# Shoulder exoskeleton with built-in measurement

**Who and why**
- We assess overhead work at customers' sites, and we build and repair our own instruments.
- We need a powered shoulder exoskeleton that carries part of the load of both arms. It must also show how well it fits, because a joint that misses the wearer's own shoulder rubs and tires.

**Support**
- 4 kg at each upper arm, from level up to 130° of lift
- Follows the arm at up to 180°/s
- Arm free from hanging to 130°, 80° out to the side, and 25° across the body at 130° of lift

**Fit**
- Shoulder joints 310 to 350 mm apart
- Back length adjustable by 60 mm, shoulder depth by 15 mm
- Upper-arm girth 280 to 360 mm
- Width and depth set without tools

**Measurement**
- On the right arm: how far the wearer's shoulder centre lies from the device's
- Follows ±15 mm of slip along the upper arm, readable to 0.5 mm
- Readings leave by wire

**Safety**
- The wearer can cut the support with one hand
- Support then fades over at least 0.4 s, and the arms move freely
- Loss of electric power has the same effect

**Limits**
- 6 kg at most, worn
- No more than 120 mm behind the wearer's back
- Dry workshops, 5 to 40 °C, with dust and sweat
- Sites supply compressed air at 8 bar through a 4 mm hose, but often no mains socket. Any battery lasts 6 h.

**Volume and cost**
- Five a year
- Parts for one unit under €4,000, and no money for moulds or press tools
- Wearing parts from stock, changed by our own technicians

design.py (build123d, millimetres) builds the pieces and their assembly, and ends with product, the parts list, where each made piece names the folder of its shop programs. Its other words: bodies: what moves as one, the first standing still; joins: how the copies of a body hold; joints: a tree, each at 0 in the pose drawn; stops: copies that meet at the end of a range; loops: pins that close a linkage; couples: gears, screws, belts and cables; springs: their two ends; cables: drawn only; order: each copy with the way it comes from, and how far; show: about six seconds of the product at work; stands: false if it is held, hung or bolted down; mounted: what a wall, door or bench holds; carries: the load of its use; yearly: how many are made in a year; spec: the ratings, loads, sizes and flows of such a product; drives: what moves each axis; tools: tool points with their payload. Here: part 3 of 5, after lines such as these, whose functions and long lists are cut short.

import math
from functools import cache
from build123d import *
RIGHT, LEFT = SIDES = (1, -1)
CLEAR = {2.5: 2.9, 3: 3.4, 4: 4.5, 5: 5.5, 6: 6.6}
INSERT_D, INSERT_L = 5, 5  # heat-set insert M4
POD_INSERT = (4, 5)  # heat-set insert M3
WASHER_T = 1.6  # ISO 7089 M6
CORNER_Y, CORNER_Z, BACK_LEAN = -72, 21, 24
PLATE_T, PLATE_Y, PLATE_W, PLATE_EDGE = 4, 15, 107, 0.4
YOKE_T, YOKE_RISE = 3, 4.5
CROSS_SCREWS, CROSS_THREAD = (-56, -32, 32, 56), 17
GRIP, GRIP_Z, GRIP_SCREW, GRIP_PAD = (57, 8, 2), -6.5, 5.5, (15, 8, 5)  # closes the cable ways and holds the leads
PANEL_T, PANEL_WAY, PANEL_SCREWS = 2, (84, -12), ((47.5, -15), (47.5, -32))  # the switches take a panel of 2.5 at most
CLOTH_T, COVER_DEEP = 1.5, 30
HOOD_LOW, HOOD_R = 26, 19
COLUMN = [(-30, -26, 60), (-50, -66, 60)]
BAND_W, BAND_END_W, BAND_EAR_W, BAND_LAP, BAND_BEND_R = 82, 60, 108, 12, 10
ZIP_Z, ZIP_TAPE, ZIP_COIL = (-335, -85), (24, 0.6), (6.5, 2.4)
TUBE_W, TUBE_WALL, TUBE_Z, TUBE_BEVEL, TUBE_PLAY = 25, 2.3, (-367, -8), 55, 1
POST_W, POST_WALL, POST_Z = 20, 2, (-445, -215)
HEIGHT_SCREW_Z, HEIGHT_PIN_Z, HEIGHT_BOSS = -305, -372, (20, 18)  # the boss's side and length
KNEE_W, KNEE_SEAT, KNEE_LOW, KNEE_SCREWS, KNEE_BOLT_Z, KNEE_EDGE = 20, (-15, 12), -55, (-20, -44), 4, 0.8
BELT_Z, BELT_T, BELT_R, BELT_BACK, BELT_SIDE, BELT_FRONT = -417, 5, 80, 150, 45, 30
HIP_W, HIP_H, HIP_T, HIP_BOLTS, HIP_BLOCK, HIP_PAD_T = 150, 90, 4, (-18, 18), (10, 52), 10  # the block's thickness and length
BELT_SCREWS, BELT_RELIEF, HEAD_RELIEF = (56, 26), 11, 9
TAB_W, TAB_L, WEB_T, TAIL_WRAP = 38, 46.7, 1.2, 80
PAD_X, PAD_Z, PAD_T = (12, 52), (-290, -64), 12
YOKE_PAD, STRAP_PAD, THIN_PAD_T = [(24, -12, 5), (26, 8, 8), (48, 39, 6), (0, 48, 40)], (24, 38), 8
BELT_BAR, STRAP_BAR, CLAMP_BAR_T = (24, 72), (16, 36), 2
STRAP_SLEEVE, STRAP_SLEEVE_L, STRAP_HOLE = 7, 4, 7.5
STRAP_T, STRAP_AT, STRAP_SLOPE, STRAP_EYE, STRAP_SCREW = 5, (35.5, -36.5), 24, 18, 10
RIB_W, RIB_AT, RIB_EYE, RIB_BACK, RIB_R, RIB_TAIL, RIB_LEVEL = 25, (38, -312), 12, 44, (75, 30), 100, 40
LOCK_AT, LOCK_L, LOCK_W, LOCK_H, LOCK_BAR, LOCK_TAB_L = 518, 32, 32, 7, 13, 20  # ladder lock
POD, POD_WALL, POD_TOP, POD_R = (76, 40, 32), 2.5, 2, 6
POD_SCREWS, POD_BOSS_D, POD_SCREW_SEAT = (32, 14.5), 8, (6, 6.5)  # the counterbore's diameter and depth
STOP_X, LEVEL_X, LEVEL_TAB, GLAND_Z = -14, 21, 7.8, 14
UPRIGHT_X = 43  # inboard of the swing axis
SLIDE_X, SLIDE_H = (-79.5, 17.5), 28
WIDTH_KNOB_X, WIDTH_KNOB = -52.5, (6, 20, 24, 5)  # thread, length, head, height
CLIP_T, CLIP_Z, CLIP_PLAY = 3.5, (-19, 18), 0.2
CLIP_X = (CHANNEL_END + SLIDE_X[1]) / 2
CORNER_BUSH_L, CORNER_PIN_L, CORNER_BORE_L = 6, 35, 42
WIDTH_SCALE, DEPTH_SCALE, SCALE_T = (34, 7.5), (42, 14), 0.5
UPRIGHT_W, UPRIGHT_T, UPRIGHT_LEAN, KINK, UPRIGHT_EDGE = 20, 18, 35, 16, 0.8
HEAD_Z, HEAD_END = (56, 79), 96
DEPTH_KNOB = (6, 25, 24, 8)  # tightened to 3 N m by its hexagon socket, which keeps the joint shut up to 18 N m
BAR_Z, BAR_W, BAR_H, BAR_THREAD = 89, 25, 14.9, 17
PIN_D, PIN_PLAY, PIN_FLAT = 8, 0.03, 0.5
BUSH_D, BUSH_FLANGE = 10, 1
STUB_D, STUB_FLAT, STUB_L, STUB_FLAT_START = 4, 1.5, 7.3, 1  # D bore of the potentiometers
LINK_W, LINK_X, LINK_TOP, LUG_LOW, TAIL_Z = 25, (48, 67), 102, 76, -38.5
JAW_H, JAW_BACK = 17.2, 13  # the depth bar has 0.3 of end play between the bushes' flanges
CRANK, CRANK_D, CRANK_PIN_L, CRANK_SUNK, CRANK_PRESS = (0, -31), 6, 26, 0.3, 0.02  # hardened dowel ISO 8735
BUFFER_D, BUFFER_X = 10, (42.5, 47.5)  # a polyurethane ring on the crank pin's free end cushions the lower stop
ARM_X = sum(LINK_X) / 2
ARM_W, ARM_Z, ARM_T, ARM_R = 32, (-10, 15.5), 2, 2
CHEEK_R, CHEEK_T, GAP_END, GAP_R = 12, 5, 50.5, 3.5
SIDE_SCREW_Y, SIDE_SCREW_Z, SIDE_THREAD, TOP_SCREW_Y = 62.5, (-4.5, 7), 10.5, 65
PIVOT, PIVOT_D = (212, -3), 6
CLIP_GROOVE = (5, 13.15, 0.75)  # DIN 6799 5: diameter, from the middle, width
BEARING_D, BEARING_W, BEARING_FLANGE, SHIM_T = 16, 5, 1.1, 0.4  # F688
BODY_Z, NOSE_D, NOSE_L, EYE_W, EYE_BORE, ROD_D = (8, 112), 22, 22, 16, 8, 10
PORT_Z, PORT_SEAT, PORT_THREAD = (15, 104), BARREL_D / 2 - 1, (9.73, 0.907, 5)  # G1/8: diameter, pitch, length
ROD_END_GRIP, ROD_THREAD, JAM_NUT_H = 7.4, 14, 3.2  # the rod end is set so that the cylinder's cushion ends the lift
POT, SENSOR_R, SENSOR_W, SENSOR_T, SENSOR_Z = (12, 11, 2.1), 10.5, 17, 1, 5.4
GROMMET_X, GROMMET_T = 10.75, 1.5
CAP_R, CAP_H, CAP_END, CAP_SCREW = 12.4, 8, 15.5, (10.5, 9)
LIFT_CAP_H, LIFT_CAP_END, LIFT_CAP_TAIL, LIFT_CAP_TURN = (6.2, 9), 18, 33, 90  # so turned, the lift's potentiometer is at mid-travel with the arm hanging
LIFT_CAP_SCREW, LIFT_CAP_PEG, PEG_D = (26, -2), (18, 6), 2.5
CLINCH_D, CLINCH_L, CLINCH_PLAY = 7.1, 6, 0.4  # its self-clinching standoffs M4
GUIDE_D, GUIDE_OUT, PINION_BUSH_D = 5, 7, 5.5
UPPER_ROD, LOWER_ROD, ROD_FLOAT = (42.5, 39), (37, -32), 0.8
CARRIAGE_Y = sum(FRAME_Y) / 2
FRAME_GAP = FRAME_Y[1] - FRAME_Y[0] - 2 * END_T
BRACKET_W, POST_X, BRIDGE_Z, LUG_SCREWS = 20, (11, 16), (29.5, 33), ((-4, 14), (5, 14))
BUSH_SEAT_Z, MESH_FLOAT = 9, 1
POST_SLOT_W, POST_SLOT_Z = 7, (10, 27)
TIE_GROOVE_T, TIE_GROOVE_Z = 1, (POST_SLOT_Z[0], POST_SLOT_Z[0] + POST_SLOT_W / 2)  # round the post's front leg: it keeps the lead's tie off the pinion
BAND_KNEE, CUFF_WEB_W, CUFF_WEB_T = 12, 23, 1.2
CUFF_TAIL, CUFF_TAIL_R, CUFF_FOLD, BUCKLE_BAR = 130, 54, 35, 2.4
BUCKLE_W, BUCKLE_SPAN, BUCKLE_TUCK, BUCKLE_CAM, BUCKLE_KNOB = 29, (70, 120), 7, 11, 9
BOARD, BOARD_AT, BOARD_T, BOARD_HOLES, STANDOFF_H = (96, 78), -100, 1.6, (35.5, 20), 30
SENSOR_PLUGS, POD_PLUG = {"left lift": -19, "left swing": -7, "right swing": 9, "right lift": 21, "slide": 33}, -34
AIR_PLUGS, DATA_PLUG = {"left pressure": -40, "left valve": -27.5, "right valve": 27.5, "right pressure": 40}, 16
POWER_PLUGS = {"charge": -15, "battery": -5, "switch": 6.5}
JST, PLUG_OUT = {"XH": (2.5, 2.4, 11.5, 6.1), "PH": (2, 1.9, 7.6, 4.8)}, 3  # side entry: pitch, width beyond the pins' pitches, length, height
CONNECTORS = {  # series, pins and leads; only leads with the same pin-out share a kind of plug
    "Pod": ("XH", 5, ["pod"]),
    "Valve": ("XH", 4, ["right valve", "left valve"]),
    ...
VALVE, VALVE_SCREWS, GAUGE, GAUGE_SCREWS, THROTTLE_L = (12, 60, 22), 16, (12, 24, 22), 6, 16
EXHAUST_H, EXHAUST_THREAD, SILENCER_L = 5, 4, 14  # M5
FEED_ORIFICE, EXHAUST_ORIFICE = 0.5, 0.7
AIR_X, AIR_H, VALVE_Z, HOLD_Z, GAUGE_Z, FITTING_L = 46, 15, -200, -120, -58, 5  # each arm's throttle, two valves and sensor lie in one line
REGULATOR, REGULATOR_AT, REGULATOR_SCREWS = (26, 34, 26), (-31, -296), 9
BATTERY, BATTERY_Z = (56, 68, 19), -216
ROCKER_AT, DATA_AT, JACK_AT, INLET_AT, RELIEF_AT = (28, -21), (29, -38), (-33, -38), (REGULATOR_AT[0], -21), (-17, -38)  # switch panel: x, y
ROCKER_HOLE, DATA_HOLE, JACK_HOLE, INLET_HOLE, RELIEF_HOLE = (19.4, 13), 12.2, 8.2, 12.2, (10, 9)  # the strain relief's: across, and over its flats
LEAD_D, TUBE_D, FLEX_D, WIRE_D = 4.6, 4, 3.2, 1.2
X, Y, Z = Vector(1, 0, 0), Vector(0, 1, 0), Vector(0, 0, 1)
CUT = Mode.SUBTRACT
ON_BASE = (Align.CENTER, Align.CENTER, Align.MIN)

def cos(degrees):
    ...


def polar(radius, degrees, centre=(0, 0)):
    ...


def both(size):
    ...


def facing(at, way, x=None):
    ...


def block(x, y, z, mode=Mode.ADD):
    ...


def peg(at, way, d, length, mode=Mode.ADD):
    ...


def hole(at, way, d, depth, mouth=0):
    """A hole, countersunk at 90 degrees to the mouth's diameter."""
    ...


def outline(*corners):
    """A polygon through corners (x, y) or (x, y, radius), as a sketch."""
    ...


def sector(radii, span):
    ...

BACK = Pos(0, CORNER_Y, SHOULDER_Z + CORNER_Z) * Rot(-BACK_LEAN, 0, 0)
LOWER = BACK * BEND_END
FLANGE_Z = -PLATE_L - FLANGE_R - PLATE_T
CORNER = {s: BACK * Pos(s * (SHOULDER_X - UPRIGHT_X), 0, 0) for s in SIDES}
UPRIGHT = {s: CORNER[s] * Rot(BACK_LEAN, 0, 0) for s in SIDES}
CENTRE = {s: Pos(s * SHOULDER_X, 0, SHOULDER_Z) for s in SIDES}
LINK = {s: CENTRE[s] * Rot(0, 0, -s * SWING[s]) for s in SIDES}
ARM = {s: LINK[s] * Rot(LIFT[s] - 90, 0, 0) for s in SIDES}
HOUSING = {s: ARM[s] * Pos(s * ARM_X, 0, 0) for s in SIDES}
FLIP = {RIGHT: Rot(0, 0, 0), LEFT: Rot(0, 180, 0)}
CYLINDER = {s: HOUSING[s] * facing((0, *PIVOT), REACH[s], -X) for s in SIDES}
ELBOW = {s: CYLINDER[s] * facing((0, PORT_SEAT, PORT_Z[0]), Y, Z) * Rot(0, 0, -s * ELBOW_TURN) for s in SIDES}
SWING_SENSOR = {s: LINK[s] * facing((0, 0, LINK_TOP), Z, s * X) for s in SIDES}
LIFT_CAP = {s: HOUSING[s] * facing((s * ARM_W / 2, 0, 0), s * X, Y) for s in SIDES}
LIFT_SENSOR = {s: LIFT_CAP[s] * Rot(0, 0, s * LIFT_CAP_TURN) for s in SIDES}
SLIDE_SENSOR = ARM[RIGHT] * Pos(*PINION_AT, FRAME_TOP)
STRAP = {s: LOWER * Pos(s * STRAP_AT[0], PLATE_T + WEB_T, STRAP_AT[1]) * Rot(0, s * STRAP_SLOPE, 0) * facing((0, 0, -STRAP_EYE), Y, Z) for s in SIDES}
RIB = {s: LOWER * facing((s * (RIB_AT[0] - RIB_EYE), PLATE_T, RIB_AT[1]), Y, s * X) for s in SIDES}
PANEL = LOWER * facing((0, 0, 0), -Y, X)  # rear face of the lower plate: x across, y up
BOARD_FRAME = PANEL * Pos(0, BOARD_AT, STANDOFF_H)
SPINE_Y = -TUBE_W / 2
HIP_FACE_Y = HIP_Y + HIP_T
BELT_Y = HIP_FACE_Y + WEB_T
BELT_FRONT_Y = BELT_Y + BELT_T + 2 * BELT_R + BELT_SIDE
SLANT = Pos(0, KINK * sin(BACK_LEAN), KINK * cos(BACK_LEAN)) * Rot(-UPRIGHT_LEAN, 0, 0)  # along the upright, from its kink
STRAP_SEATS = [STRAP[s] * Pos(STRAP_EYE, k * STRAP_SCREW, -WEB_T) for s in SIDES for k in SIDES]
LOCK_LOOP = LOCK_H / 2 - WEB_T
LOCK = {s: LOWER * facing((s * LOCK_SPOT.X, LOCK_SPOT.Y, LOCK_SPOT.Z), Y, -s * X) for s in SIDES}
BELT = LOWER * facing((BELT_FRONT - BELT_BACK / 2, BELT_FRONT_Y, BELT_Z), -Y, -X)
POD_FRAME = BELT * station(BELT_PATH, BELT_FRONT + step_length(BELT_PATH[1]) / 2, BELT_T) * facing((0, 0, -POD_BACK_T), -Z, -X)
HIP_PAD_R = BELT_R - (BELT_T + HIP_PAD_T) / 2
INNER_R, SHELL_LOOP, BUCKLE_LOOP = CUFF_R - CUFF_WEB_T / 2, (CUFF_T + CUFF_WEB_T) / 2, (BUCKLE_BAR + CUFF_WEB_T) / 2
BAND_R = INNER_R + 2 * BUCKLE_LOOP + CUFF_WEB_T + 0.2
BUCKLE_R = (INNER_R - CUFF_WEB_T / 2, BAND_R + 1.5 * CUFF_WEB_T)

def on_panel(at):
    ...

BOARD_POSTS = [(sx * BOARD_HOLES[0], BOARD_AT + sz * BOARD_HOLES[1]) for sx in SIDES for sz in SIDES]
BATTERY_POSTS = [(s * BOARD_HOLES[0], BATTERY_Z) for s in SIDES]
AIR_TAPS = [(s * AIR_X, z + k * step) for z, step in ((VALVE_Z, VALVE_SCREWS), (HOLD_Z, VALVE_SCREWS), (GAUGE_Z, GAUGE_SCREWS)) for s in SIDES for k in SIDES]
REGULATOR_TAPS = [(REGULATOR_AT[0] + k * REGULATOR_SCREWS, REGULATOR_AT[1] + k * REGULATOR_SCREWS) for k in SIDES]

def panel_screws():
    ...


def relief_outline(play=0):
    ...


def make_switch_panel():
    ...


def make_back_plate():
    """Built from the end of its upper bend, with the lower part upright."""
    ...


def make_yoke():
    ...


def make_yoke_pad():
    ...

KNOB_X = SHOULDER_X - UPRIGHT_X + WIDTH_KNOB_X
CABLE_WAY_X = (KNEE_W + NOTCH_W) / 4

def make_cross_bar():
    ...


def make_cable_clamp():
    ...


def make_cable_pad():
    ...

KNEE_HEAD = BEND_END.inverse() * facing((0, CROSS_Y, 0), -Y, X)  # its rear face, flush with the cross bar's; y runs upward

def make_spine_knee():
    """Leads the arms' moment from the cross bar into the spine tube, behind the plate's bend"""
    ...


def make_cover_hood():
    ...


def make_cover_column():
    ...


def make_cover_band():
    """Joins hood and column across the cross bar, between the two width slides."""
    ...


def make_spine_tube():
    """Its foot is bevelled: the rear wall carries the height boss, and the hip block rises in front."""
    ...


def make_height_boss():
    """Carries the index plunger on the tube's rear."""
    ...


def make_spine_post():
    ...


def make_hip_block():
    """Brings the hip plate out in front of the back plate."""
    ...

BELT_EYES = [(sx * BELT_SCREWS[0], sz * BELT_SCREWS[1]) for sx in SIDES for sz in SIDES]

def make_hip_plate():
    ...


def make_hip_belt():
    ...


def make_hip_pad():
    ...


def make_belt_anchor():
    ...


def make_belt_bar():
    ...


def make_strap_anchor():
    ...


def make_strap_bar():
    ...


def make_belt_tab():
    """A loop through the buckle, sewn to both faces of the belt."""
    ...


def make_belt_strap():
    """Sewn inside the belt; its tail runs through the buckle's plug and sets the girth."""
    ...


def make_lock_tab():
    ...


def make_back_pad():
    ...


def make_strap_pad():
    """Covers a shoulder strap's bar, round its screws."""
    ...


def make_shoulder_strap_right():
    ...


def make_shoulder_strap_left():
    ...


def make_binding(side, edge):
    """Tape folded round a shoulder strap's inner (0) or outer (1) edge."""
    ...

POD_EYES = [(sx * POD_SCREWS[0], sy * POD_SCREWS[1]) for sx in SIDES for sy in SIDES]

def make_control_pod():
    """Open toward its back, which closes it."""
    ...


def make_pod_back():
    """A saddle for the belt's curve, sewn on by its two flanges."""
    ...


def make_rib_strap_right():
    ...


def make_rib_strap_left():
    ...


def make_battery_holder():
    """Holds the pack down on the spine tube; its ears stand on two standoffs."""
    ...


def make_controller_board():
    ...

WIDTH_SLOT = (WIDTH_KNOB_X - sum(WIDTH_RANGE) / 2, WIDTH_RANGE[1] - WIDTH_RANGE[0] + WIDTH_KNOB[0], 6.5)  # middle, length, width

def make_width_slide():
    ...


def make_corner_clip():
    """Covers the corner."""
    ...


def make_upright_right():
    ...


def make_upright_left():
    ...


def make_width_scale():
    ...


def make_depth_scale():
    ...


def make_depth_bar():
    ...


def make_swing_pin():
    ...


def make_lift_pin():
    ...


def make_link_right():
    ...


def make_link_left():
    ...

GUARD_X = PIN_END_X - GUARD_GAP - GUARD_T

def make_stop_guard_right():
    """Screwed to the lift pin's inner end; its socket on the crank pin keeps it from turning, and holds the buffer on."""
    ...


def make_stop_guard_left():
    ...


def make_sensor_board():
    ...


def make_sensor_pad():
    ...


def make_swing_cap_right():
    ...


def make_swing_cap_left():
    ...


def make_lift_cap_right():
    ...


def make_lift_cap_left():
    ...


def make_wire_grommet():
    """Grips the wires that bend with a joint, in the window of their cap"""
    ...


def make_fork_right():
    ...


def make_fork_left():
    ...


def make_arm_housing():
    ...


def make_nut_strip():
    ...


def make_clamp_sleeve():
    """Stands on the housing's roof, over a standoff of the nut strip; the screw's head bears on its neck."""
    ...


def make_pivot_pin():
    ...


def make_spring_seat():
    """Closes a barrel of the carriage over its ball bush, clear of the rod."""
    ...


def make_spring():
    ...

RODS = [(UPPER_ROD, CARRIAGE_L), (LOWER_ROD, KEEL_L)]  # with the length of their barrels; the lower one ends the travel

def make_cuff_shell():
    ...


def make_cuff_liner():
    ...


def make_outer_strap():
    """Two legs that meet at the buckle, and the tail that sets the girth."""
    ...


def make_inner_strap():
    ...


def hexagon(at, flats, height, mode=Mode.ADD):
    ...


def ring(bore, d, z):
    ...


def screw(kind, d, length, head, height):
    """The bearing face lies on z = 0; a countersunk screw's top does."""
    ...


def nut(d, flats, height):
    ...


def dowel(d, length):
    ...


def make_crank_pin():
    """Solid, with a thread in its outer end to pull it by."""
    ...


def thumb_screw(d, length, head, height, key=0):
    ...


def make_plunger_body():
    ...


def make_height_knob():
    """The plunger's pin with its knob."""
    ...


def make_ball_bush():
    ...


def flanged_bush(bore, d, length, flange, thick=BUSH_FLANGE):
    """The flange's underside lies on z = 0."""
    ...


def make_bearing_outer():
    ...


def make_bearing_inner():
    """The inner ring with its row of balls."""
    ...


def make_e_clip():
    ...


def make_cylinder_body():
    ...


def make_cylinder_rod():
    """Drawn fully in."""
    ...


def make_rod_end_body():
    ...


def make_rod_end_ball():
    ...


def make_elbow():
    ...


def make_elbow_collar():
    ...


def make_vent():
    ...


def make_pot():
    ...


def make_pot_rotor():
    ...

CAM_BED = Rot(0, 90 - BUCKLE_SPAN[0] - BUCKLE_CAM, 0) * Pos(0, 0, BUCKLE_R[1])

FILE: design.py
def make_cuff_buckle():
    (first, last), way = BUCKLE_SPAN, CUFF_WEB_W + 2.4
    bar = polar(INNER_R + BUCKLE_LOOP, last - BUCKLE_TUCK)
    with BuildPart() as buckle:
        with BuildSketch(Plane.XZ):
            add(sector(BUCKLE_R, BUCKLE_SPAN))
        extrude(amount=BUCKLE_W / 2, both=True)
        fillet(buckle.edges(), 1.1)
        with BuildSketch(Plane.XZ):  # the outer strap's way, and the room for the inner strap's loop
            add(sector([BAND_R + t for t in both(CUFF_WEB_T + 0.06)], (first - 2, last + 2)))
            add(sector((BUCKLE_R[0] - 1, BAND_R), (last - 2 * BUCKLE_TUCK, last + 2)))
        extrude(amount=way / 2, both=True, mode=CUT)
        peg((bar[0], -way / 2, bar[1]), Y, BUCKLE_BAR - 0.04, way)
        with BuildSketch(Plane.XZ):  # the lever's top
            add(sector((BUCKLE_R[1] - 0.5, BUCKLE_R[1] + 1), (first + 2 * BUCKLE_CAM, last - BUCKLE_KNOB - 5)))
        extrude(amount=CUFF_WEB_W / 2, both=True)
        with Locations(CAM_BED):  # bed and bearings of the cam
            block(both(15), both(BUCKLE_W - 3), (-1.1, 2.2))
            block(both(16), both(20.4), (0.2, 3), CUT)
        with Locations(Rot(0, 90 - last + BUCKLE_KNOB, 0) * Pos(0, -5, BUCKLE_R[1] - 1)):  # release knob
            peg((0, 0, 0), Z, 4.5, 4)
            peg((0, 0, 4), Z, 10, 2.5)
    return buckle.part


def make_buckle_cam():
    with BuildPart() as cam:
        with Locations(CAM_BED):
            block(both(15), both(20.4), (0.2, 2.8))
        chamfer(cam.edges(), 0.5)
        with Locations(CAM_BED * Pos(-6, 0, 2.85)):  # its wire bail
            peg((0, 0.3 - BUCKLE_W / 2, 0), Y, 1.2, BUCKLE_W - 0.6)
            for k in SIDES:
                peg((0, k * (BUCKLE_W / 2 - 0.9), 0), -Z, 1, 2.8)
    return cam.part


def make_ladder_lock():
    """A bar for the sewn tab, a bar for the rib strap, and a lip that pinches its tail."""
    with BuildPart() as lock:
        with BuildSketch():
            RectangleRounded(LOCK_L, LOCK_W, 2.5)
        extrude(amount=LOCK_H)
        block((-6, LOCK_L), both(RIB_W + 1), (0, LOCK_H), CUT)
        block(both(LOCK_L), both(RIB_W + 1), (0, LOCK_H - WEB_T), CUT)
        for x, r in ((0, LOCK_LOOP), (LOCK_BAR, (LOCK_H - WEB_T) / 2)):
            peg((x, -LOCK_W / 2 + 1, r + WEB_T / 2), Y, 2 * r - WEB_T - 0.04, LOCK_W - 2)
    return lock.part


def make_zip():
    with BuildPart() as fastener:
        block(both(ZIP_TAPE[0]), ZIP_Z, (0, ZIP_TAPE[1]))
        block(both(ZIP_COIL[0]), (ZIP_Z[0] + 6, ZIP_Z[1] - 6), (0, ZIP_COIL[1]))
        with Locations((0, ZIP_Z[1] - 16, 0)):  # slider and its pull
            block(both(11), both(14), (0, 5))
            block(both(8), (-28, 0), (3.5, 5))
    return fastener.part


SIDE_RELEASE_BUCKLE_STRAP = 38  # width of the strap
SIDE_RELEASE_BUCKLE_W = 43.5  # width
SIDE_RELEASE_BUCKLE_H = 8.5  # thickness
SIDE_RELEASE_BUCKLE_L = 63  # length, closed
SIDE_RELEASE_BUCKLE_SOCKET = 41  # length of the socket
SIDE_RELEASE_BUCKLE_SLOT = 4  # length of a strap slot
SIDE_RELEASE_BUCKLE_BAR = 4  # width of a strap bar
SIDE_RELEASE_BUCKLE_WALL = 1.5  # wall over the prongs
SIDE_RELEASE_BUCKLE_RING = 7.5  # length of the socket's closed mouth

def make_side_release_buckle_socket():
    deep = SIDE_RELEASE_BUCKLE_SOCKET - 1.6 * SIDE_RELEASE_BUCKLE_BAR - SIDE_RELEASE_BUCKLE_SLOT  # the pocket for the prongs
    with BuildPart() as socket:
        with BuildSketch():
            with Locations((-SIDE_RELEASE_BUCKLE_SOCKET / 2, 0)):
                RectangleRounded(SIDE_RELEASE_BUCKLE_SOCKET, SIDE_RELEASE_BUCKLE_W, 0.1 * SIDE_RELEASE_BUCKLE_W)
            for side in (-1, 1):  # bays where fingers reach the prongs
                with Locations((-SIDE_RELEASE_BUCKLE_RING - 0.45 * (deep - SIDE_RELEASE_BUCKLE_RING), side * SIDE_RELEASE_BUCKLE_W * 0.62)):
                    Ellipse(0.42 * (deep - SIDE_RELEASE_BUCKLE_RING), 0.27 * SIDE_RELEASE_BUCKLE_W, mode=Mode.SUBTRACT)
        extrude(amount=SIDE_RELEASE_BUCKLE_H)
        with BuildSketch(Plane.XZ):  # side view: thinner towards the strap
            Polygon((0, 0), (0, SIDE_RELEASE_BUCKLE_H), (-deep * 0.7, SIDE_RELEASE_BUCKLE_H), (-SIDE_RELEASE_BUCKLE_SOCKET, 0.72 * SIDE_RELEASE_BUCKLE_H), (-SIDE_RELEASE_BUCKLE_SOCKET, 0.28 * SIDE_RELEASE_BUCKLE_H), (-deep * 0.7, 0), align=None)
        extrude(amount=SIDE_RELEASE_BUCKLE_W, both=True, mode=Mode.INTERSECT)
        fillet(socket.faces().sort_by(Axis.Z)[-1].edges() + socket.faces().sort_by(Axis.Z)[0].edges(), 0.06 * SIDE_RELEASE_BUCKLE_H)
        with Locations((-deep / 2, 0, SIDE_RELEASE_BUCKLE_H / 2)):
            Box(deep, 0.84 * SIDE_RELEASE_BUCKLE_W, SIDE_RELEASE_BUCKLE_H - 2 * SIDE_RELEASE_BUCKLE_WALL, mode=Mode.SUBTRACT)
        with Locations((-SIDE_RELEASE_BUCKLE_RING - 0.43 * (deep - SIDE_RELEASE_BUCKLE_RING), 0, SIDE_RELEASE_BUCKLE_H / 2)):  # the windows at the sides
            Box(0.86 * (deep - SIDE_RELEASE_BUCKLE_RING), SIDE_RELEASE_BUCKLE_W + 1, SIDE_RELEASE_BUCKLE_H - 2 * SIDE_RELEASE_BUCKLE_WALL, mode=Mode.SUBTRACT)
        with Locations((-SIDE_RELEASE_BUCKLE_SOCKET + SIDE_RELEASE_BUCKLE_BAR + SIDE_RELEASE_BUCKLE_SLOT / 2, 0)):
            Box(SIDE_RELEASE_BUCKLE_SLOT, SIDE_RELEASE_BUCKLE_STRAP + 1, 3 * SIDE_RELEASE_BUCKLE_H, mode=Mode.SUBTRACT)
    return socket.part


def make_side_release_buckle_plug():
    tip, base = SIDE_RELEASE_BUCKLE_SOCKET - 1.6 * SIDE_RELEASE_BUCKLE_BAR - SIDE_RELEASE_BUCKLE_SLOT - 1, SIDE_RELEASE_BUCKLE_L - SIDE_RELEASE_BUCKLE_SOCKET
    arm, thick = 0.42 * SIDE_RELEASE_BUCKLE_W - 0.2, 0.09 * SIDE_RELEASE_BUCKLE_W
    with BuildPart() as plug:
        with BuildSketch(Plane.XY.offset(SIDE_RELEASE_BUCKLE_WALL + 0.2)):
            for side in (-1, 1):  # prongs, each with a shoulder behind the socket's mouth
                with BuildLine():
                    Polyline((1, side * (arm - thick)), (1, side * arm), (-SIDE_RELEASE_BUCKLE_RING - 0.2, side * arm), (-SIDE_RELEASE_BUCKLE_RING - 0.2, side * SIDE_RELEASE_BUCKLE_W / 2))
                    Spline((-SIDE_RELEASE_BUCKLE_RING - 0.2, side * SIDE_RELEASE_BUCKLE_W / 2), (-0.5 * (SIDE_RELEASE_BUCKLE_RING + tip), side * 0.47 * SIDE_RELEASE_BUCKLE_W), (-tip, side * 0.24 * SIDE_RELEASE_BUCKLE_W))
                    Polyline((-tip, side * 0.24 * SIDE_RELEASE_BUCKLE_W), (-tip, side * 0.17 * SIDE_RELEASE_BUCKLE_W), (-0.5 * (SIDE_RELEASE_BUCKLE_RING + tip), side * (arm - thick)), (1, side * (arm - thick)))
                make_face()
            with Locations((1 - tip * 0.42, 0)):
                Rectangle(tip * 0.84, 0.12 * SIDE_RELEASE_BUCKLE_W)  # the guide between them
        extrude(amount=SIDE_RELEASE_BUCKLE_H - 2 * SIDE_RELEASE_BUCKLE_WALL - 0.4)
        with BuildSketch(Plane.XZ):  # side view of the half that stays outside
            Polygon((0.1, 0), (0.1, SIDE_RELEASE_BUCKLE_H), (0.2 * base, SIDE_RELEASE_BUCKLE_H), (base, 0.7 * SIDE_RELEASE_BUCKLE_H), (base, 0.3 * SIDE_RELEASE_BUCKLE_H), (0.2 * base, 0), align=None)
        extrude(amount=SIDE_RELEASE_BUCKLE_W / 2, both=True)
        fillet(plug.edges().group_by(Axis.X)[-1].filter_by(Axis.Z), 0.1 * SIDE_RELEASE_BUCKLE_W)
        with Locations(*[(base - SIDE_RELEASE_BUCKLE_BAR - SIDE_RELEASE_BUCKLE_SLOT / 2 - k * (SIDE_RELEASE_BUCKLE_BAR + SIDE_RELEASE_BUCKLE_SLOT), 0) for k in (0, 1)]):
            Box(SIDE_RELEASE_BUCKLE_SLOT, SIDE_RELEASE_BUCKLE_STRAP + 1, 3 * SIDE_RELEASE_BUCKLE_H, mode=Mode.SUBTRACT)
    return plug.part


def tie(corners, head, turn):
    """A cable tie 2.5 x 1, drawn round an outline."""
    with BuildPart() as band:
        with BuildSketch():
            add(outline(*corners))
            offset(amount=1)
            with Locations(head):
                RectangleRounded(4.4, 5, 0.8, rotation=turn)
            add(outline(*corners), mode=CUT)
        extrude(amount=1.25, both=True)
        with BuildSketch(), Locations(head):
            RectangleRounded(4.2, 4.8, 0.8, rotation=turn)
        extrude(amount=2.3, both=True)
    return band.part


def square(w, h, r):
    return [(sx * w / 2, sy * h / 2, r) for sx, sy in ((-1, -1), (1, -1), (1, 1), (-1, 1))]


def round_tie(d):
    return tie(square(d, d, d / 2 - 0.2), (d / 2 + 2.3, 0), 0)


def lead_tie():
    """Through the slot of the bracket's post: it draws the slide lead's jacket against the front leg."""
    r, w = LEAD_D / 2, (BRACKET_W - POST_SLOT_W) / 4
    back = POST_X[0] + TIE_GROOVE_T - POST_X[1] - r
    return tie([(back, -w), (-r, -w), (r, -1.7, 2), (r, 1.7, 2), (-r, w), (back, w)], (r + 2.3, 0), 0)


def socket_size(kind):
    series, pins, _ = CONNECTORS[kind]
    pitch, ends, length, height = JST[series]
    return pitch * pins + ends, length, height


def make_socket(kind):
    """The mouth lies on y = 0 and faces +y."""
    width, length, height = socket_size(kind)
    with BuildPart() as socket:
        block(both(width), (-length, 0), (0, height))
        block(both(width - 1.6), (-6, 0), (0.8, height - 1.2), CUT)
        block(both(2), (-6, 0), (1, height), CUT)  # keyway
    return socket.part


def make_plug(kind):
    width, _, height = socket_size(kind)
    with BuildPart() as plug:
        block(both(width - 1.56), (-6, PLUG_OUT), (0.8, height - 1.2))  # a friction lock
        block(both(2), (-6, PLUG_OUT), (1, height - 0.2))
    return plug.part


STANDOFF_THREAD = 7


def make_standoff():
    with BuildPart() as standoff:
        hexagon(0, 5.5, STANDOFF_H)
        peg((0, 0, 0), -Z, 3, PLATE_T)
        hole((0, 0, STANDOFF_H), -Z, 3, STANDOFF_THREAD)
    return standoff.part


def air_block(size, screws):
    """A unit in the air line: inlet below, outlet above."""
    w, h, t = size
    with BuildPart() as unit:
        block(both(w), both(h), (0, t))
        chamfer(unit.edges().filter_by(Axis.Y), 1)
        for k in SIDES:
            peg((0, k * h / 2, AIR_H), k * Y, 8.5, FITTING_L)
            hole((0, k * (h / 2 + FITTING_L), AIR_H), -k * Y, TUBE_D, FITTING_L + 4)
            hole((0, k * screws, 0), Z, CLEAR[3], t)
    return unit.part


def make_valve():
    with BuildPart() as valve:
        add(air_block(VALVE, VALVE_SCREWS))
        hole((0, -VALVE[1] / 2, EXHAUST_H), Y, 5, EXHAUST_THREAD + 1)
    return valve.part


def make_silencer():
    """Seats on z = 0; its orifice lets a cylinder down slowly."""
    with BuildPart() as silencer:
        peg((0, 0, 0), -Z, 5, EXHAUST_THREAD)
        hexagon(0, 7, 4)
        peg((0, 0, 0), Z, 6.5, SILENCER_L)
        hole((0, 0, -EXHAUST_THREAD), Z, EXHAUST_ORIFICE, EXHAUST_THREAD + 4)
    return silencer.part


def make_throttle():
    """Its stem plugs into the valve's inlet, along +z."""
    with BuildPart() as throttle:
        peg((0, 0, 0), Z, TUBE_D, FITTING_L + 4)
        peg((0, 0, 0), -Z, 9, THROTTLE_L)
        hole((0, 0, -THROTTLE_L), Z, TUBE_D + 0.2, THROTTLE_L - 3)
        hole((0, 0, -THROTTLE_L), Z, FEED_ORIFICE, 2 * THROTTLE_L)
    return throttle.part


def make_regulator():
    w, h, t = REGULATOR
    with BuildPart() as regulator:
        block(both(w), both(h), (0, t))
        chamfer(regulator.edges().filter_by(Axis.Z), 1.5)
        peg((0, 0, t), Z, 16, 20)
        for x, k, z in ((-6, 1, AIR_H), (6, 1, AIR_H), (0, -1, -INLET_AT[1])):
            peg((x, k * h / 2, z), k * Y, 9, 5)
            hole((x, k * (h / 2 + 5), z), -k * Y, TUBE_D + 0.2, 10)
        for k in SIDES:
            hole((k * REGULATOR_SCREWS, k * REGULATOR_SCREWS, 0), Z, CLEAR[3], t)
    return regulator.part


def make_battery():
    with BuildPart() as battery:
        block(both(BATTERY[0]), both(BATTERY[1]), (0, BATTERY[2]))
        fillet(battery.edges().filter_by(Axis.Y), 5)
    return battery.part


def panel_part(collar, thread, length, body=None, bore=0):
    """A part that goes through the switch panel; its collar seats on z = 0."""
    with BuildPart() as part:
        peg((0, 0, 0), Z, *collar)
        peg((0, 0, 0), -Z, thread, length)
        if body:
            peg((0, 0, -length), -Z, *body)
        if bore:
            hole((0, 0, collar[1]), -Z, *bore)
    return part.part


def make_stop_head():
    with BuildPart() as head:
        peg((0, 0, 13), Z, 30, 14)
        fillet(head.edges().group_by(Axis.Z)[-1], 6)
        peg((0, 0, 5), Z, 12, 8)
    return head.part


def make_stop_contacts():
    with BuildPart() as contacts:
        block(both(20), both(20), (-15.5, -9.5))
        fillet(contacts.edges().filter_by(Axis.Z), 2)
        block(both(17.3), both(17.8), (-28, -15.5))
    return contacts.part


def make_level_pot():
    with BuildPart() as pot:
        peg((0, 0, 0), -Z, 16.5, 8.5)
        block((-17.5, 0), both(14), (-3.8, -1.9))
        block(both(2.4), (LEVEL_TAB - 0.45, LEVEL_TAB + 0.45), (-0.5, 1.5))
        peg((0, 0, 0), Z, 7, 7)
        peg((0, 0, 0), Z, 6, 20)
        block((1.5, 3), both(6), (10, 20), CUT)
    return pot.part


def make_level_knob():
    with BuildPart() as knob:
        peg((0, 0, 0), Z, 15, 16)
        fillet(knob.edges().group_by(Axis.Z)[-1], 1.5)
        with PolarLocations(8, 12):
            Cylinder(1.2, 16, align=ON_BASE, mode=CUT)
        hole((0, 0, 0), Z, 12.5, 4)
        hole((0, 0, 0), Z, 6, 14)
        block((1.5, 3), both(6), (4, 14))
    return knob.part


def make_gland():
    with BuildPart() as gland:
        peg((0, 0, 5.5), Z, 16.7, 16.5)
        fillet(gland.edges().group_by(Axis.Z)[-1], 4)
        peg((0, 0, -8), Z, 12, 14)
        hexagon(0, 15, 3.5)
        hole((0, 0, -8), Z, LEAD_D + 0.2, 30)
    return gland.part


def make_strain_relief():
    """Its head seats on z = 0, and its barb snaps behind the panel."""
    d, flats = RELIEF_HOLE
    with BuildPart() as bush:
        with Locations((0, 0, -8.4)):
            Cone(d / 2 - 0.9, d / 2 + 0.5, 8.3 - PANEL_T, align=ON_BASE)
        block(both(flats - 0.2), both(2 * d), (-9, 0), Mode.INTERSECT)
        extrude(relief_outline(0.2), amount=-PANEL_T - 0.1)
        extrude(relief_outline(-2.5), amount=5.6)
        fillet(bush.edges().group_by(Axis.Z)[-1], 0.8)
        hole((0, 0, -8.4), Z, LEAD_D, 14)
    return bush.part


def make_data_socket():
    """Its flange seats behind the panel, on z = 0."""
    with BuildPart() as socket:
        peg((0, 0, -6.5), Z, 12, 16)
        peg((0, 0, 0), -Z, 15, 2)
        peg((0, 0, 0), -Z, 6.4, 10)
        hole((0, 0, 9.5), -Z, 9.6, 8.5)
    return socket.part


def make_rocker():
    with BuildPart() as switch:
        block(both(21), both(15), (0, 2))
        block(both(19), both(12.7), (-11, 0))
        block(both(7.8), both(4.8), (-17.1, -11))
        with BuildSketch(Plane.XZ):
            add(outline((-8.3, 2), (8.3, 2), (8.3, 5.1), (-8.3, 3)))
        extrude(amount=5, both=True)
    return switch.part


# ---------------------------------------------------------------- places of ties and plugs
LINK_TIE = {s: LINK[s] * Pos(s * LINK_X[1], 0, 47) * FLIP[s] for s in SIDES}
SLOPE_TIE = {s: LINK[s] * facing((s * 65, 3, 72), (-s * 0.3, 0.1, 1), (0, 1, -0.1)) * Rot(0, 0, turn) for s, turn in zip(SIDES, (-135, 45))}
NECK_TIE = {s: CENTRE[s] * facing((-s * 68, -28, 73), (-s * 0.25, -0.85, -0.45), (-s * 0.85, 0.25, 0)) for s in SIDES}
WING_TIE = {s: BACK * facing((s * 68, 0, 24), (-s, 0, -0.2), (0, -1, 0)) * Rot(0, 0, -s * 40) for s in SIDES}
LOOP_TIE = ARM[RIGHT] * facing((77, 113, -24), (0, -1, -0.2), X)
LEAD_TIE = SLIDE_SENSOR * Pos(POST_X[1] + LEAD_D / 2, (BRACKET_W + POST_SLOT_W) / 4, sum(TIE_GROOVE_Z) / 2)
TOP_PLUGS = {name: BOARD_FRAME * Pos(x, BOARD[1] / 2, BOARD_T) for name, x in {**SENSOR_PLUGS, "pod": POD_PLUG}.items()}
LOW_PLUGS = {name: BOARD_FRAME * Pos(x, -BOARD[1] / 2, BOARD_T) * Rot(0, 0, 180) for name, x in {**POWER_PLUGS, **AIR_PLUGS, "data": DATA_PLUG}.items()}
PLUG_AT = {**TOP_PLUGS, **LOW_PLUGS}
PLUG_PLACES = {kind: [PLUG_AT[lead] for lead in leads] for kind, (_, _, leads) in CONNECTORS.items()}
SENSORS = [*SWING_SENSOR.values(), *LIFT_SENSOR.values(), SLIDE_SENSOR]
SWING_PIN = {s: CENTRE[s] * facing((0, 0, LINK_TOP), Z, Y) for s in SIDES}
LIFT_PIN = {s: LINK[s] * facing((s * (ARM_X + ARM_W / 2), 0, 0), s * X, -Y) for s in SIDES}
ON_BOARD = Pos(0, 0, SENSOR_Z - SENSOR_T) * Rot(180, 0, 0)  # the board hangs in its cap, parts toward the seat
CHEEK_X = ARM_W / 2 - CHEEK_T
BARREL_ENDS = [ARM[RIGHT] * facing((x, CARRIAGE_Y + k * length / 2, z), k * Y) for (x, z), length in RODS for k in (-1, 1)]
SPRING_SEATS = [ARM[RIGHT] * facing((UPPER_ROD[0], CARRIAGE_Y + k * FRAME_GAP / 2, UPPER_ROD[1]), -k * Y) for k in (-1, 1)]
PINION_BUSHES = [(BRIDGE_Z[0], -Z), (BUSH_SEAT_Z, Z)]
PINION_SHAFT = SLIDE_SENSOR * Rot(0, 0, 180)
GRIP_FRAME = LOWER * KNEE_HEAD * Pos(0, GRIP_Z, 0)
PLUNGER = PANEL * Pos(0, HEIGHT_PIN_Z, TUBE_W + HEIGHT_BOSS[1])
BATTERY_FRAME = PANEL * Pos(0, BATTERY_Z, TUBE_W)
BELT_SEATS = [LOWER * facing((x, HIP_FACE_Y, BELT_Z + z), Y) for x, z in BELT_EYES]
BELT_ANCHORS = [LOWER * facing((s * BELT_SCREWS[0], HIP_FACE_Y, BELT_Z), Y, X) for s in SIDES]
STOP, LEVEL, GLAND = POD_FRAME * Pos(STOP_X, 0, POD[2]), POD_FRAME * Pos(LEVEL_X, 0, POD[2] - POD_TOP), POD_FRAME * facing((-POD[0] / 2, 0, GLAND_Z), -X, Z)
VALVE_INLET = VALVE_Z - VALVE[1] / 2 - FITTING_L

if __name__ == "__main__":
    pan_m3x6, pan_m3x8, pan_m4x8 = (screw("pan", *size) for size in ((3, 6, 5.6, 2.4), (3, 8, 5.6, 2.4), (4, 8, 8, 3.1)))
    cap_m3x25, cap_m3x30, cap_m4x10, cap_m4x16 = (screw("cap", *size) for size in ((3, 25, 5.5, 3), (3, 30, 5.5, 3), (4, 10, 7, 4), (4, 16, 7, 4)))
    button_m4x5, button_m4x6, button_m4x10, button_m6x25 = (screw("button", *size) for size in ((4, 5, 7.6, 2.2), (4, 6, 7.6, 2.2), (4, 10, 7.6, 2.2), (6, 25, 10.5, 3.3)))
    button_m5x12, button_m5x16, button_m5x20 = (screw("button", 5, length, 9.5, 2.75) for length in (12, 16, 20))
    sunk_m25x10, sunk_m25x12, sunk_m3x8, sunk_m4x10 = (screw("sunk", *size, 0) for size in ((2.5, 10, 5.6), (2.5, 12, 5.6), (3, 8, 6.72), (4, 10, 8.96)))
    set_m4x8, tapping = screw("set", 4, 8, 0, 0), screw("pan", 2.2, 6.5, 4.2, 1.8)
    insert, washer, jam_nut = ring(4, INSERT_D, (-INSERT_L, 0)), ring(4.3, 12, (0, 1)), nut(6, 10, JAM_NUT_H)
    washer_m6, pod_insert = ring(6.4, 12, (0, WASHER_T)), ring(3, POD_INSERT[0], (-POD_INSERT[1], 0))
    strap_sleeve, panel_nut = ring(4.3, STRAP_SLEEVE, (0, STRAP_SLEEVE_L)), nut(12, 14, 2)
    belt_anchor, belt_bar, strap_anchor, strap_bar = make_belt_anchor(), make_belt_bar(), make_strap_anchor(), make_strap_bar()
    width_knob, depth_knob = thumb_screw(*WIDTH_KNOB), thumb_screw(*DEPTH_KNOB, key=5)
    corner_pin, crank_pin = dowel(PIN_D, CORNER_PIN_L), make_crank_pin()
    corner_bush, swing_bush, guide_bush = ring(PIN_D + 0.04, BUSH_D + 0.05, (0, CORNER_BUSH_L)), flanged_bush(PIN_D + 0.02, BUSH_D + 0.05, 5.5, 15), make_ball_bush()
    eye_bush, pinion_bush = ring(PIVOT_D + 0.02, EYE_BORE + 0.05, both(10)), flanged_bush(STUB_D + 0.02, PINION_BUSH_D, 4, 9.5, 0.75)
    outer_ring, inner_ring, grommet = make_bearing_outer(), make_bearing_inner(), make_wire_grommet()
    shim, spacer, e_clip = ring(PIN_D + 0.1, 10.5, (0, SHIM_T)), ring(PIVOT_D + 0.2, 10, (0, 5)), make_e_clip()
    width_slide, corner_clip, width_scale, depth_scale = make_width_slide(), make_corner_clip(), make_width_scale(), make_depth_scale()
    depth_bar, swing_pin, lift_pin, pivot_pin, housing, nut_strip = make_depth_bar(), make_swing_pin(), make_lift_pin(), make_pivot_pin(), make_arm_housing(), make_nut_strip()
    barrel, piston_rod, rod_end, ball, elbow, collar, vent = make_cylinder_body(), make_cylinder_rod(), make_rod_end_body(), make_rod_end_ball(), make_elbow(), make_elbow_collar(), make_vent()
    sensor_board, sensor_pad, pot, rotor = make_sensor_board(), make_sensor_pad(), make_pot(), make_pot_rotor()
    spring, spring_seat, crank_buffer = make_spring(), make_spring_seat(), ring(CRANK_D, BUFFER_D, BUFFER_X)
    clamp_sleeve, clinch_nut, keeper_nut = make_clamp_sleeve(), ring(4, CLINCH_D, (0, CLINCH_L)), nut(4, 7, 2)
    shell, liner, outer_strap, inner_strap, buckle, cam = make_cuff_shell(), make_cuff_liner(), make_outer_strap(), make_inner_strap(), make_cuff_buckle(), make_buckle_cam()
    pad, strap_pad, cable_pad, lock_tab, ladder_lock, standoff = make_back_pad(), make_strap_pad(), make_cable_pad(), make_lock_tab(), make_ladder_lock(), make_standoff()
    throttle, silencer, valve, hold_valve, gauge = make_throttle(), make_silencer(), make_valve(), air_block(VALVE, VALVE_SCREWS), air_block(GAUGE, GAUGE_SCREWS)
    sockets, plugs = ({kind: make(kind) for kind in CONNECTORS} for make in (make_socket, make_plug))
    upright_tie, bundle_tie = tie(square(UPRIGHT_W, UPRIGHT_T * cos(UPRIGHT_LEAN - BACK_LEAN), 0.8), (-UPRIGHT_W / 2 - 2.3, -6), 0), round_tie(11)
    link_tie = tie([(-3, -LINK_W / 2), (0, -LINK_W / 2), (5, -7, 2.3), (5, 7, 2.3), (0, LINK_W / 2), (-3, LINK_W / 2)], (5.6, 9), 42)
    belt_front = LOWER * facing((0, BELT_FRONT_Y - BELT_T / 2, BELT_Z), Y, X)
    buckle_place = belt_front * Pos(SIDE_RELEASE_BUCKLE_SOCKET - SIDE_RELEASE_BUCKLE_L / 2, 0, -SIDE_RELEASE_BUCKLE_H / 2)

    assembly = Compound(children=[
        LOWER * make_back_plate(),  # Back plate-1
        BACK * facing((0, PLATE_Y + PLATE_T + YOKE_T, 0), -Y, X) * make_yoke(),  # Yoke-1
        BACK * make_cross_bar(),  # Cross bar-1
        *[BACK * facing((x, PLATE_Y + PLATE_T + YOKE_T, 0), Y) * button_m5x20 for x in CROSS_SCREWS],  # Cross bar screw
        BACK * facing((0, PLATE_Y + PLATE_T + YOKE_T + THIN_PAD_T, 0), -Y, X) * make_yoke_pad(),  # Yoke pad-1
        GRIP_FRAME * make_cable_clamp(),  # Cable clamp-1
        *[GRIP_FRAME * Pos(s * CABLE_WAY_X, 0, -GRIP_PAD[2]) * cable_pad for s in SIDES],  # Cable pad
        *[GRIP_FRAME * Pos(s * GRIP_SCREW, 0, GRIP[2]) * pan_m3x8 for s in SIDES],  # Cable clamp screw
        BACK * facing((0, PLATE_Y, 0), -Y, X) * make_cover_hood(),  # Cover hood-1
        PANEL * make_cover_column(),  # Cover column-1
        PANEL * Pos(0, 0, -COLUMN[-1][0]) * make_zip(),  # Zip-1
        BACK * facing((0, PLATE_Y - COVER_DEEP - CLOTH_T, HOOD_LOW + BAND_LAP), Y, -Z) * make_cover_band(),  # Cover band-1
        LOWER * Pos(0, SPINE_Y, 0) * make_spine_tube(),  # Spine tube-1
        LOWER * make_spine_knee(),  # Spine knee-1
        LOWER * KNEE_HEAD * Pos(0, KNEE_BOLT_Z, 0) * button_m6x25,  # Knee bolt-1
        *[PANEL * Pos(0, z, TUBE_W) * button_m5x16 for z in KNEE_SCREWS],  # Knee screw
        PANEL * Pos(0, HEIGHT_PIN_Z, TUBE_W) * make_height_boss(),  # Height boss-1
        PLUNGER * make_plunger_body(),  # Plunger body-1
        PLUNGER * make_height_knob(),  # Height knob-1
        LOWER * facing((TUBE_W / 2, SPINE_Y, HEIGHT_SCREW_Z), X) * button_m4x5,  # Height screw-1
        LOWER * Pos(0, SPINE_Y, 0) * make_spine_post(),  # Spine post-1
        LOWER * Pos(0, SPINE_Y + POST_W / 2, BELT_Z) * make_hip_block(),  # Hip block-1
        PANEL * Pos(0, BELT_Z, -HIP_FACE_Y) * make_hip_plate(),  # Hip plate-1
        *[LOWER * facing((0, HIP_FACE_Y, BELT_Z + z), Y) * button_m5x12 for z in HIP_BOLTS],  # Hip bolt
        BELT * make_hip_belt(),  # Hip belt-1
        *[place * belt_anchor for place in BELT_ANCHORS],  # Belt anchor
        *[place * Pos(0, 0, STRAP_SLEEVE_L) * belt_bar for place in BELT_ANCHORS],  # Belt bar
        LOWER * facing((-BELT_BACK / 2 - HIP_PAD_R - HIP_PAD_T / 2, BELT_Y + BELT_T / 2 + BELT_R + BELT_SIDE, BELT_Z), X, -Y) * make_hip_pad(),  # Hip pad-1
        belt_front * Pos(-BELT_BACK / 2, 0, -BELT_T / 2 - WEB_T) * make_belt_tab(),  # Belt tab-1
        belt_front * Rot(0, 0, 180) * Pos(-BELT_BACK / 2, 0, -BELT_T / 2 - WEB_T) * make_belt_strap(),  # Belt strap-1
        buckle_place * make_side_release_buckle_socket(),  # Belt buckle socket-1
        buckle_place * make_side_release_buckle_plug(),  # Belt buckle plug-1
        *[LOWER * facing((s * sum(PAD_X) / 2, PLATE_T, sum(PAD_Z) / 2), Y, X) * pad for s in SIDES],  # Back pad
        STRAP[RIGHT] * make_shoulder_strap_right(),  # Shoulder strap right-1
        STRAP[LEFT] * make_shoulder_strap_left(),  # Shoulder strap left-1
        STRAP[RIGHT] * make_binding(RIGHT, 0),  # Inner binding right-1
        STRAP[RIGHT] * make_binding(RIGHT, 1),  # Outer binding right-1
        STRAP[LEFT] * make_binding(LEFT, 0),  # Inner binding left-1
        STRAP[LEFT] * make_binding(LEFT, 1),  # Outer binding left-1
        *[STRAP[s] * Pos(0, 0, -WEB_T) * strap_anchor for s in SIDES],  # Strap anchor
        *[STRAP[s] * Pos(STRAP_EYE, 0, STRAP_SLEEVE_L - WEB_T) * strap_bar for s in SIDES],  # Strap bar
        *[STRAP[s] * Pos(STRAP_EYE, 0, STRAP_T) * strap_pad for s in SIDES],  # Strap pad
        RIB[RIGHT] * make_rib_strap_right(),  # Rib strap right-1
        RIB[LEFT] * make_rib_strap_left(),  # Rib strap left-1
        *[LOCK[s] * ladder_lock for s in SIDES],  # Ladder lock
        *[LOCK[s] * Pos(LOCK_BAR + LOCK_TAB_L, 0, 0) * Rot(0, 0, 180) * lock_tab for s in SIDES],  # Lock tab
        *[seat * strap_sleeve for seat in STRAP_SEATS + BELT_SEATS],  # Strap sleeve
        *[seat * Pos(0, 0, STRAP_SLEEVE_L + CLAMP_BAR_T) * button_m4x10 for seat in STRAP_SEATS],  # Shoulder strap screw
        *[seat * Pos(0, 0, STRAP_SLEEVE_L + CLAMP_BAR_T) * button_m4x10 for seat in BELT_SEATS],  # Belt screw
        *[RIB[s] * Pos(RIB_EYE, 0, WEB_T) * washer for s in SIDES],  # Strap washer
        *[RIB[s] * Pos(RIB_EYE, 0, WEB_T + 1) * button_m4x6 for s in SIDES],  # Rib strap screw
        *[PANEL * Pos(*at, 0) * standoff for at in BOARD_POSTS + BATTERY_POSTS],  # Standoff

        BOARD_FRAME * make_controller_board(),  # Controller board-1
        *[PANEL * Pos(*at, STANDOFF_H + BOARD_T) * pan_m3x6 for at in BOARD_POSTS],  # Board screw
        *[place * sockets["Signal"] for place in PLUG_PLACES["Signal"]],  # Signal socket
        *[place * plugs["Signal"] for place in PLUG_PLACES["Signal"]],  # Signal plug
        *[place * sockets["Valve"] for place in PLUG_PLACES["Valve"]],  # Valve socket
        *[place * plugs["Valve"] for place in PLUG_PLACES["Valve"]],  # Valve plug
        PLUG_AT["pod"] * sockets["Pod"],  # Pod socket-1
        PLUG_AT["pod"] * plugs["Pod"],  # Pod plug-1
        PLUG_AT["battery"] * sockets["Power"],  # Power socket-1
        PLUG_AT["battery"] * plugs["Power"],  # Power plug-1
        PLUG_AT["charge"] * sockets["Charge"],  # Charge socket-1
        PLUG_AT["charge"] * plugs["Charge"],  # Charge plug-1
        PLUG_AT["data"] * sockets["Serial"],  # Serial socket-1
        PLUG_AT["data"] * plugs["Serial"],  # Serial plug-1
        PLUG_AT["switch"] * sockets["Switch"],  # Switch socket-1
        PLUG_AT["switch"] * plugs["Switch"],  # Switch plug-1
        *[PANEL * facing((s * AIR_X, VALVE_INLET, AIR_H), Y) * throttle for s in SIDES],  # Throttle
        *[PANEL * Pos(s * AIR_X, VALVE_Z, 0) * valve for s in SIDES],  # Valve
        *[PANEL * facing((s * AIR_X, VALVE_Z - VALVE[1] / 2, EXHAUST_H), -Y, X) * silencer for s in SIDES],  # Silencer
        *[PANEL * Pos(s * AIR_X, HOLD_Z, 0) * hold_valve for s in SIDES],  # Hold valve
        *[PANEL * Pos(s * AIR_X, GAUGE_Z, 0) * gauge for s in SIDES],  # Pressure sensor
        *[PANEL * Pos(*at, VALVE[2]) * cap_m3x25 for at in AIR_TAPS],  # Valve screw
        PANEL * Pos(*REGULATOR_AT, 0) * make_regulator(),  # Regulator-1
        *[PANEL * Pos(*at, REGULATOR[2]) * cap_m3x30 for at in REGULATOR_TAPS],  # Regulator screw
        BATTERY_FRAME * make_battery(),  # Battery-1
        BATTERY_FRAME * make_battery_holder(),  # Battery holder-1
        *[PANEL * Pos(*at, STANDOFF_H + 4) * pan_m3x8 for at in BATTERY_POSTS],  # Holder screw
        LOWER * Pos(0, 0, FLANGE_Z - PANEL_T) * make_switch_panel(),  # Switch panel-1
        *[on_panel(at) * pan_m3x6 for at in panel_screws()],  # Panel screw
        POD_FRAME * make_control_pod(),  # Control pod-1
        POD_FRAME * make_pod_back(),  # Pod back-1
        *[POD_FRAME * Pos(*at, 0) * pod_insert for at in POD_EYES],  # Pod insert
        *[POD_FRAME * Pos(*at, POD[2] - POD_SCREW_SEAT[1]) * cap_m3x30 for at in POD_EYES],  # Pod screw
        STOP * panel_part((20, 5), 16, 9.5),  # Stop button-1
        STOP * make_stop_head(),  # Stop head-1
        STOP * make_stop_contacts(),  # Stop contacts-1
        STOP * ring(16, 20, (-POD_TOP - 4, -POD_TOP)),  # Stop nut-1
        LEVEL * make_level_pot(),  # Level potentiometer-1
        LEVEL * Pos(0, 0, POD_TOP) * nut(7, 10, 2.5),  # Level nut-1
        LEVEL * Pos(0, 0, 6) * make_level_knob(),  # Level knob-1
        GLAND * make_gland(),  # Pod gland-1
        GLAND * Pos(0, 0, -POD_WALL - 6) * nut(12, 18, 6),  # Gland nut-1
        on_panel(RELIEF_AT) * make_strain_relief(),  # Strain relief-1
        on_panel(ROCKER_AT) * make_rocker(),  # Main switch-1
        on_panel(JACK_AT) * panel_part((10, 2), 8, 8, (6.5, 5), (5.6, 9)),  # Charge jack-1
        on_panel(JACK_AT) * Pos(0, 0, -PANEL_T - 4) * nut(8, 13, 4),  # Jack nut-1
        on_panel(DATA_AT) * Pos(0, 0, -PANEL_T) * make_data_socket(),  # Data socket-1
        on_panel(INLET_AT) * panel_part((15, 8), 12, 12, (9, 4), (TUBE_D + 0.2, 24)),  # Air inlet-1
        *[on_panel(at) * Pos(0, 0, z) * panel_nut for at, z in ((DATA_AT, 0), (INLET_AT, -PANEL_T - 2))],  # Panel nut
        *[BACK * facing((s * KNOB_X, -SLIDE_H / 2, 0), -Y) * washer_m6 for s in SIDES],  # Width washer
        *[BACK * facing((s * KNOB_X, -SLIDE_H / 2 - WASHER_T, 0), -Y) * width_knob for s in SIDES],  # Width knob
        *[CORNER[s] * FLIP[s] * width_slide for s in SIDES],  # Width slide
        *[CORNER[s] * facing((s * WIDTH_SLOT[0], -SLIDE_H / 2, SLIDE_H / 2 - WIDTH_SCALE[1]), -Y, X) * width_scale for s in SIDES],  # Width scale
        *[CORNER[s] * facing((s * k * (SLIDE_X[1] - CORNER_BUSH_L), 0, 0), s * k * X) * corner_bush for s in SIDES for k in (-1, 1)],  # Corner bush
        *[CORNER[s] * facing((s * (SLIDE_X[1] - 0.5), 0, 0), -s * X) * corner_pin for s in SIDES],  # Corner pin
        *[CORNER[s] * facing((0, 0, -PIN_D / 2 - 8), -Z) * set_m4x8 for s in SIDES],  # Corner set screw
        *[CORNER[s] * Pos(s * CLIP_X, 0, 0) * corner_clip for s in SIDES],  # Corner clip
        *[CORNER[s] * facing((s * CLIP_X, SLIDE_H / 2 + CLIP_PLAY + CLIP_T, 0), Y) * sunk_m3x8 for s in SIDES],  # Clip screw
        UPRIGHT[RIGHT] * make_upright_right(),  # Upright right-1
        UPRIGHT[LEFT] * make_upright_left(),  # Upright left-1
        *[UPRIGHT[s] * facing((s * (UPRIGHT_W / 2 - 2), -CORNER_Y, HEAD_Z[1]), Z, s * Y) * depth_scale for s in SIDES],  # Depth scale
        *[UPRIGHT[s] * SLANT * Pos(0, 0, 36) * FLIP[s] * upright_tie for s in SIDES],  # Upright tie
        *[CENTRE[s] * Pos(0, 0, BAR_Z) * FLIP[s] * depth_bar for s in SIDES],  # Depth bar
        *[CENTRE[s] * facing((-s * (UPRIGHT_X + UPRIGHT_W / 2), 0, BAR_Z), -s * X) * depth_knob for s in SIDES],  # Depth knob
        *[SWING_PIN[s] * swing_pin for s in SIDES],  # Swing pin
        *[CENTRE[s] * facing((0, PIN_D / 2 - PIN_FLAT + 8, BAR_Z), Y) * set_m4x8 for s in SIDES],  # Swing set screw
        LINK[RIGHT] * make_link_right(),  # Link right-1
        LINK[LEFT] * make_link_left(),  # Link left-1
        *[LINK[s] * facing((0, 0, BAR_Z + k * JAW_H / 2), -k * Z) * swing_bush for s in SIDES for k in SIDES],  # Swing bush
        SWING_SENSOR[RIGHT] * make_swing_cap_right(),  # Swing cap right-1
        SWING_SENSOR[LEFT] * make_swing_cap_left(),  # Swing cap left-1
        *[SWING_SENSOR[s] * Pos(CAP_SCREW[0], -s * CAP_SCREW[1], CAP_H - 0.05) * sunk_m25x12 for s in SIDES],  # Swing cap screw
        *[LIFT_PIN[s] * lift_pin for s in SIDES],  # Lift pin
        *[LINK[s] * facing((s * ARM_X, PIN_FLAT - PIN_D / 2 - 8, 0), -Y) * set_m4x8 for s in SIDES],  # Lift set screw
        *[LINK[s] * facing((s * (LINK_X[1] - CRANK_SUNK), *CRANK), -s * X, Y) * crank_pin for s in SIDES],  # Crank pin
        *[LINK[s] * facing((0, *CRANK), s * X) * crank_buffer for s in SIDES],  # Crank buffer
        LINK[RIGHT] * make_stop_guard_right(),  # Stop guard right-1
        LINK[LEFT] * make_stop_guard_left(),  # Stop guard left-1
        *[LINK[s] * facing((s * (GUARD_X + 0.04), 0, 0), -s * X) * sunk_m3x8 for s in SIDES],  # Guard screw
        *[LINK_TIE[s] * link_tie for s in SIDES],  # Link tie
        *[place[s] * bundle_tie for place in (SLOPE_TIE, NECK_TIE, WING_TIE) for s in SIDES],  # Bundle tie
        *[HOUSING[s] * facing((k * CHEEK_X, 0, 0), -k * X) * outer_ring for s in SIDES for k in SIDES],  # Bearing outer
        *[HOUSING[s] * facing((k * CHEEK_X, 0, 0), -k * X) * inner_ring for s in SIDES for k in SIDES],  # Bearing inner
        *[HOUSING[s] * facing((k * (CHEEK_X - BEARING_FLANGE), 0, 0), -k * X) * shim for s in SIDES for k in SIDES],  # Shim
        HOUSING[RIGHT] * make_fork_right(),  # Fork right-1
        HOUSING[LEFT] * make_fork_left(),  # Fork left-1
        *[HOUSING[s] * housing for s in SIDES],  # Arm housing
        *[HOUSING[s] * facing((k * ARM_W / 2, SIDE_SCREW_Y, z), k * X) * pan_m4x8 for s in SIDES for k in SIDES for z in SIDE_SCREW_Z],  # Side screw
        *[HOUSING[s] * Pos(0, TOP_SCREW_Y, ARM_Z[1]) * pan_m4x8 for s in SIDES],  # Top screw
        LIFT_CAP[RIGHT] * make_lift_cap_right(),  # Lift cap right-1
        LIFT_CAP[LEFT] * make_lift_cap_left(),  # Lift cap left-1
        *[LIFT_CAP[s] * Pos(LIFT_CAP_SCREW[0], s * LIFT_CAP_SCREW[1], LIFT_CAP_H[0] - 0.05) * sunk_m25x10 for s in SIDES],  # Lift cap screw
        *[place * ON_BOARD * Pos(0, 0, -SENSOR_T) * sensor_board for place in SENSORS],  # Sensor board
        *[place * Pos(0, 0, SENSOR_Z) * sensor_pad for place in SENSORS],  # Sensor pad
        *[place * facing((GROMMET_X, 0, 0), X, Y) * grommet for place in SENSORS[:4]],  # Wire grommet
        *[place * ON_BOARD * pot for place in SENSORS],  # Potentiometer
        *[place * ON_BOARD * rotor for place in (*SWING_PIN.values(), *LIFT_PIN.values(), PINION_SHAFT)],  # Potentiometer rotor
        *[HOUSING[s] * facing((0, *PIVOT), s * X) * pivot_pin for s in SIDES],  # Pivot pin
        *[HOUSING[s] * facing((k * (EYE_W / 2 + 0.1), *PIVOT), k * X) * spacer for s in SIDES for k in SIDES],  # Spacer
        *[HOUSING[s] * facing((k * (CLIP_GROOVE[1] + 0.02), *PIVOT), k * X, -Y) * e_clip for s in SIDES for k in SIDES],  # Pivot clip
        *[CYLINDER[s] * barrel for s in SIDES],  # Cylinder
        *[CYLINDER[s] * facing((0, 0, 0), X) * eye_bush for s in SIDES],  # Eye bush
        *[ELBOW[s] * elbow for s in SIDES],  # Elbow
        *[ELBOW[s] * collar for s in SIDES],  # Elbow collar
        *[CYLINDER[s] * facing((0, PORT_SEAT, PORT_Z[1]), Y) * vent for s in SIDES],  # Vent
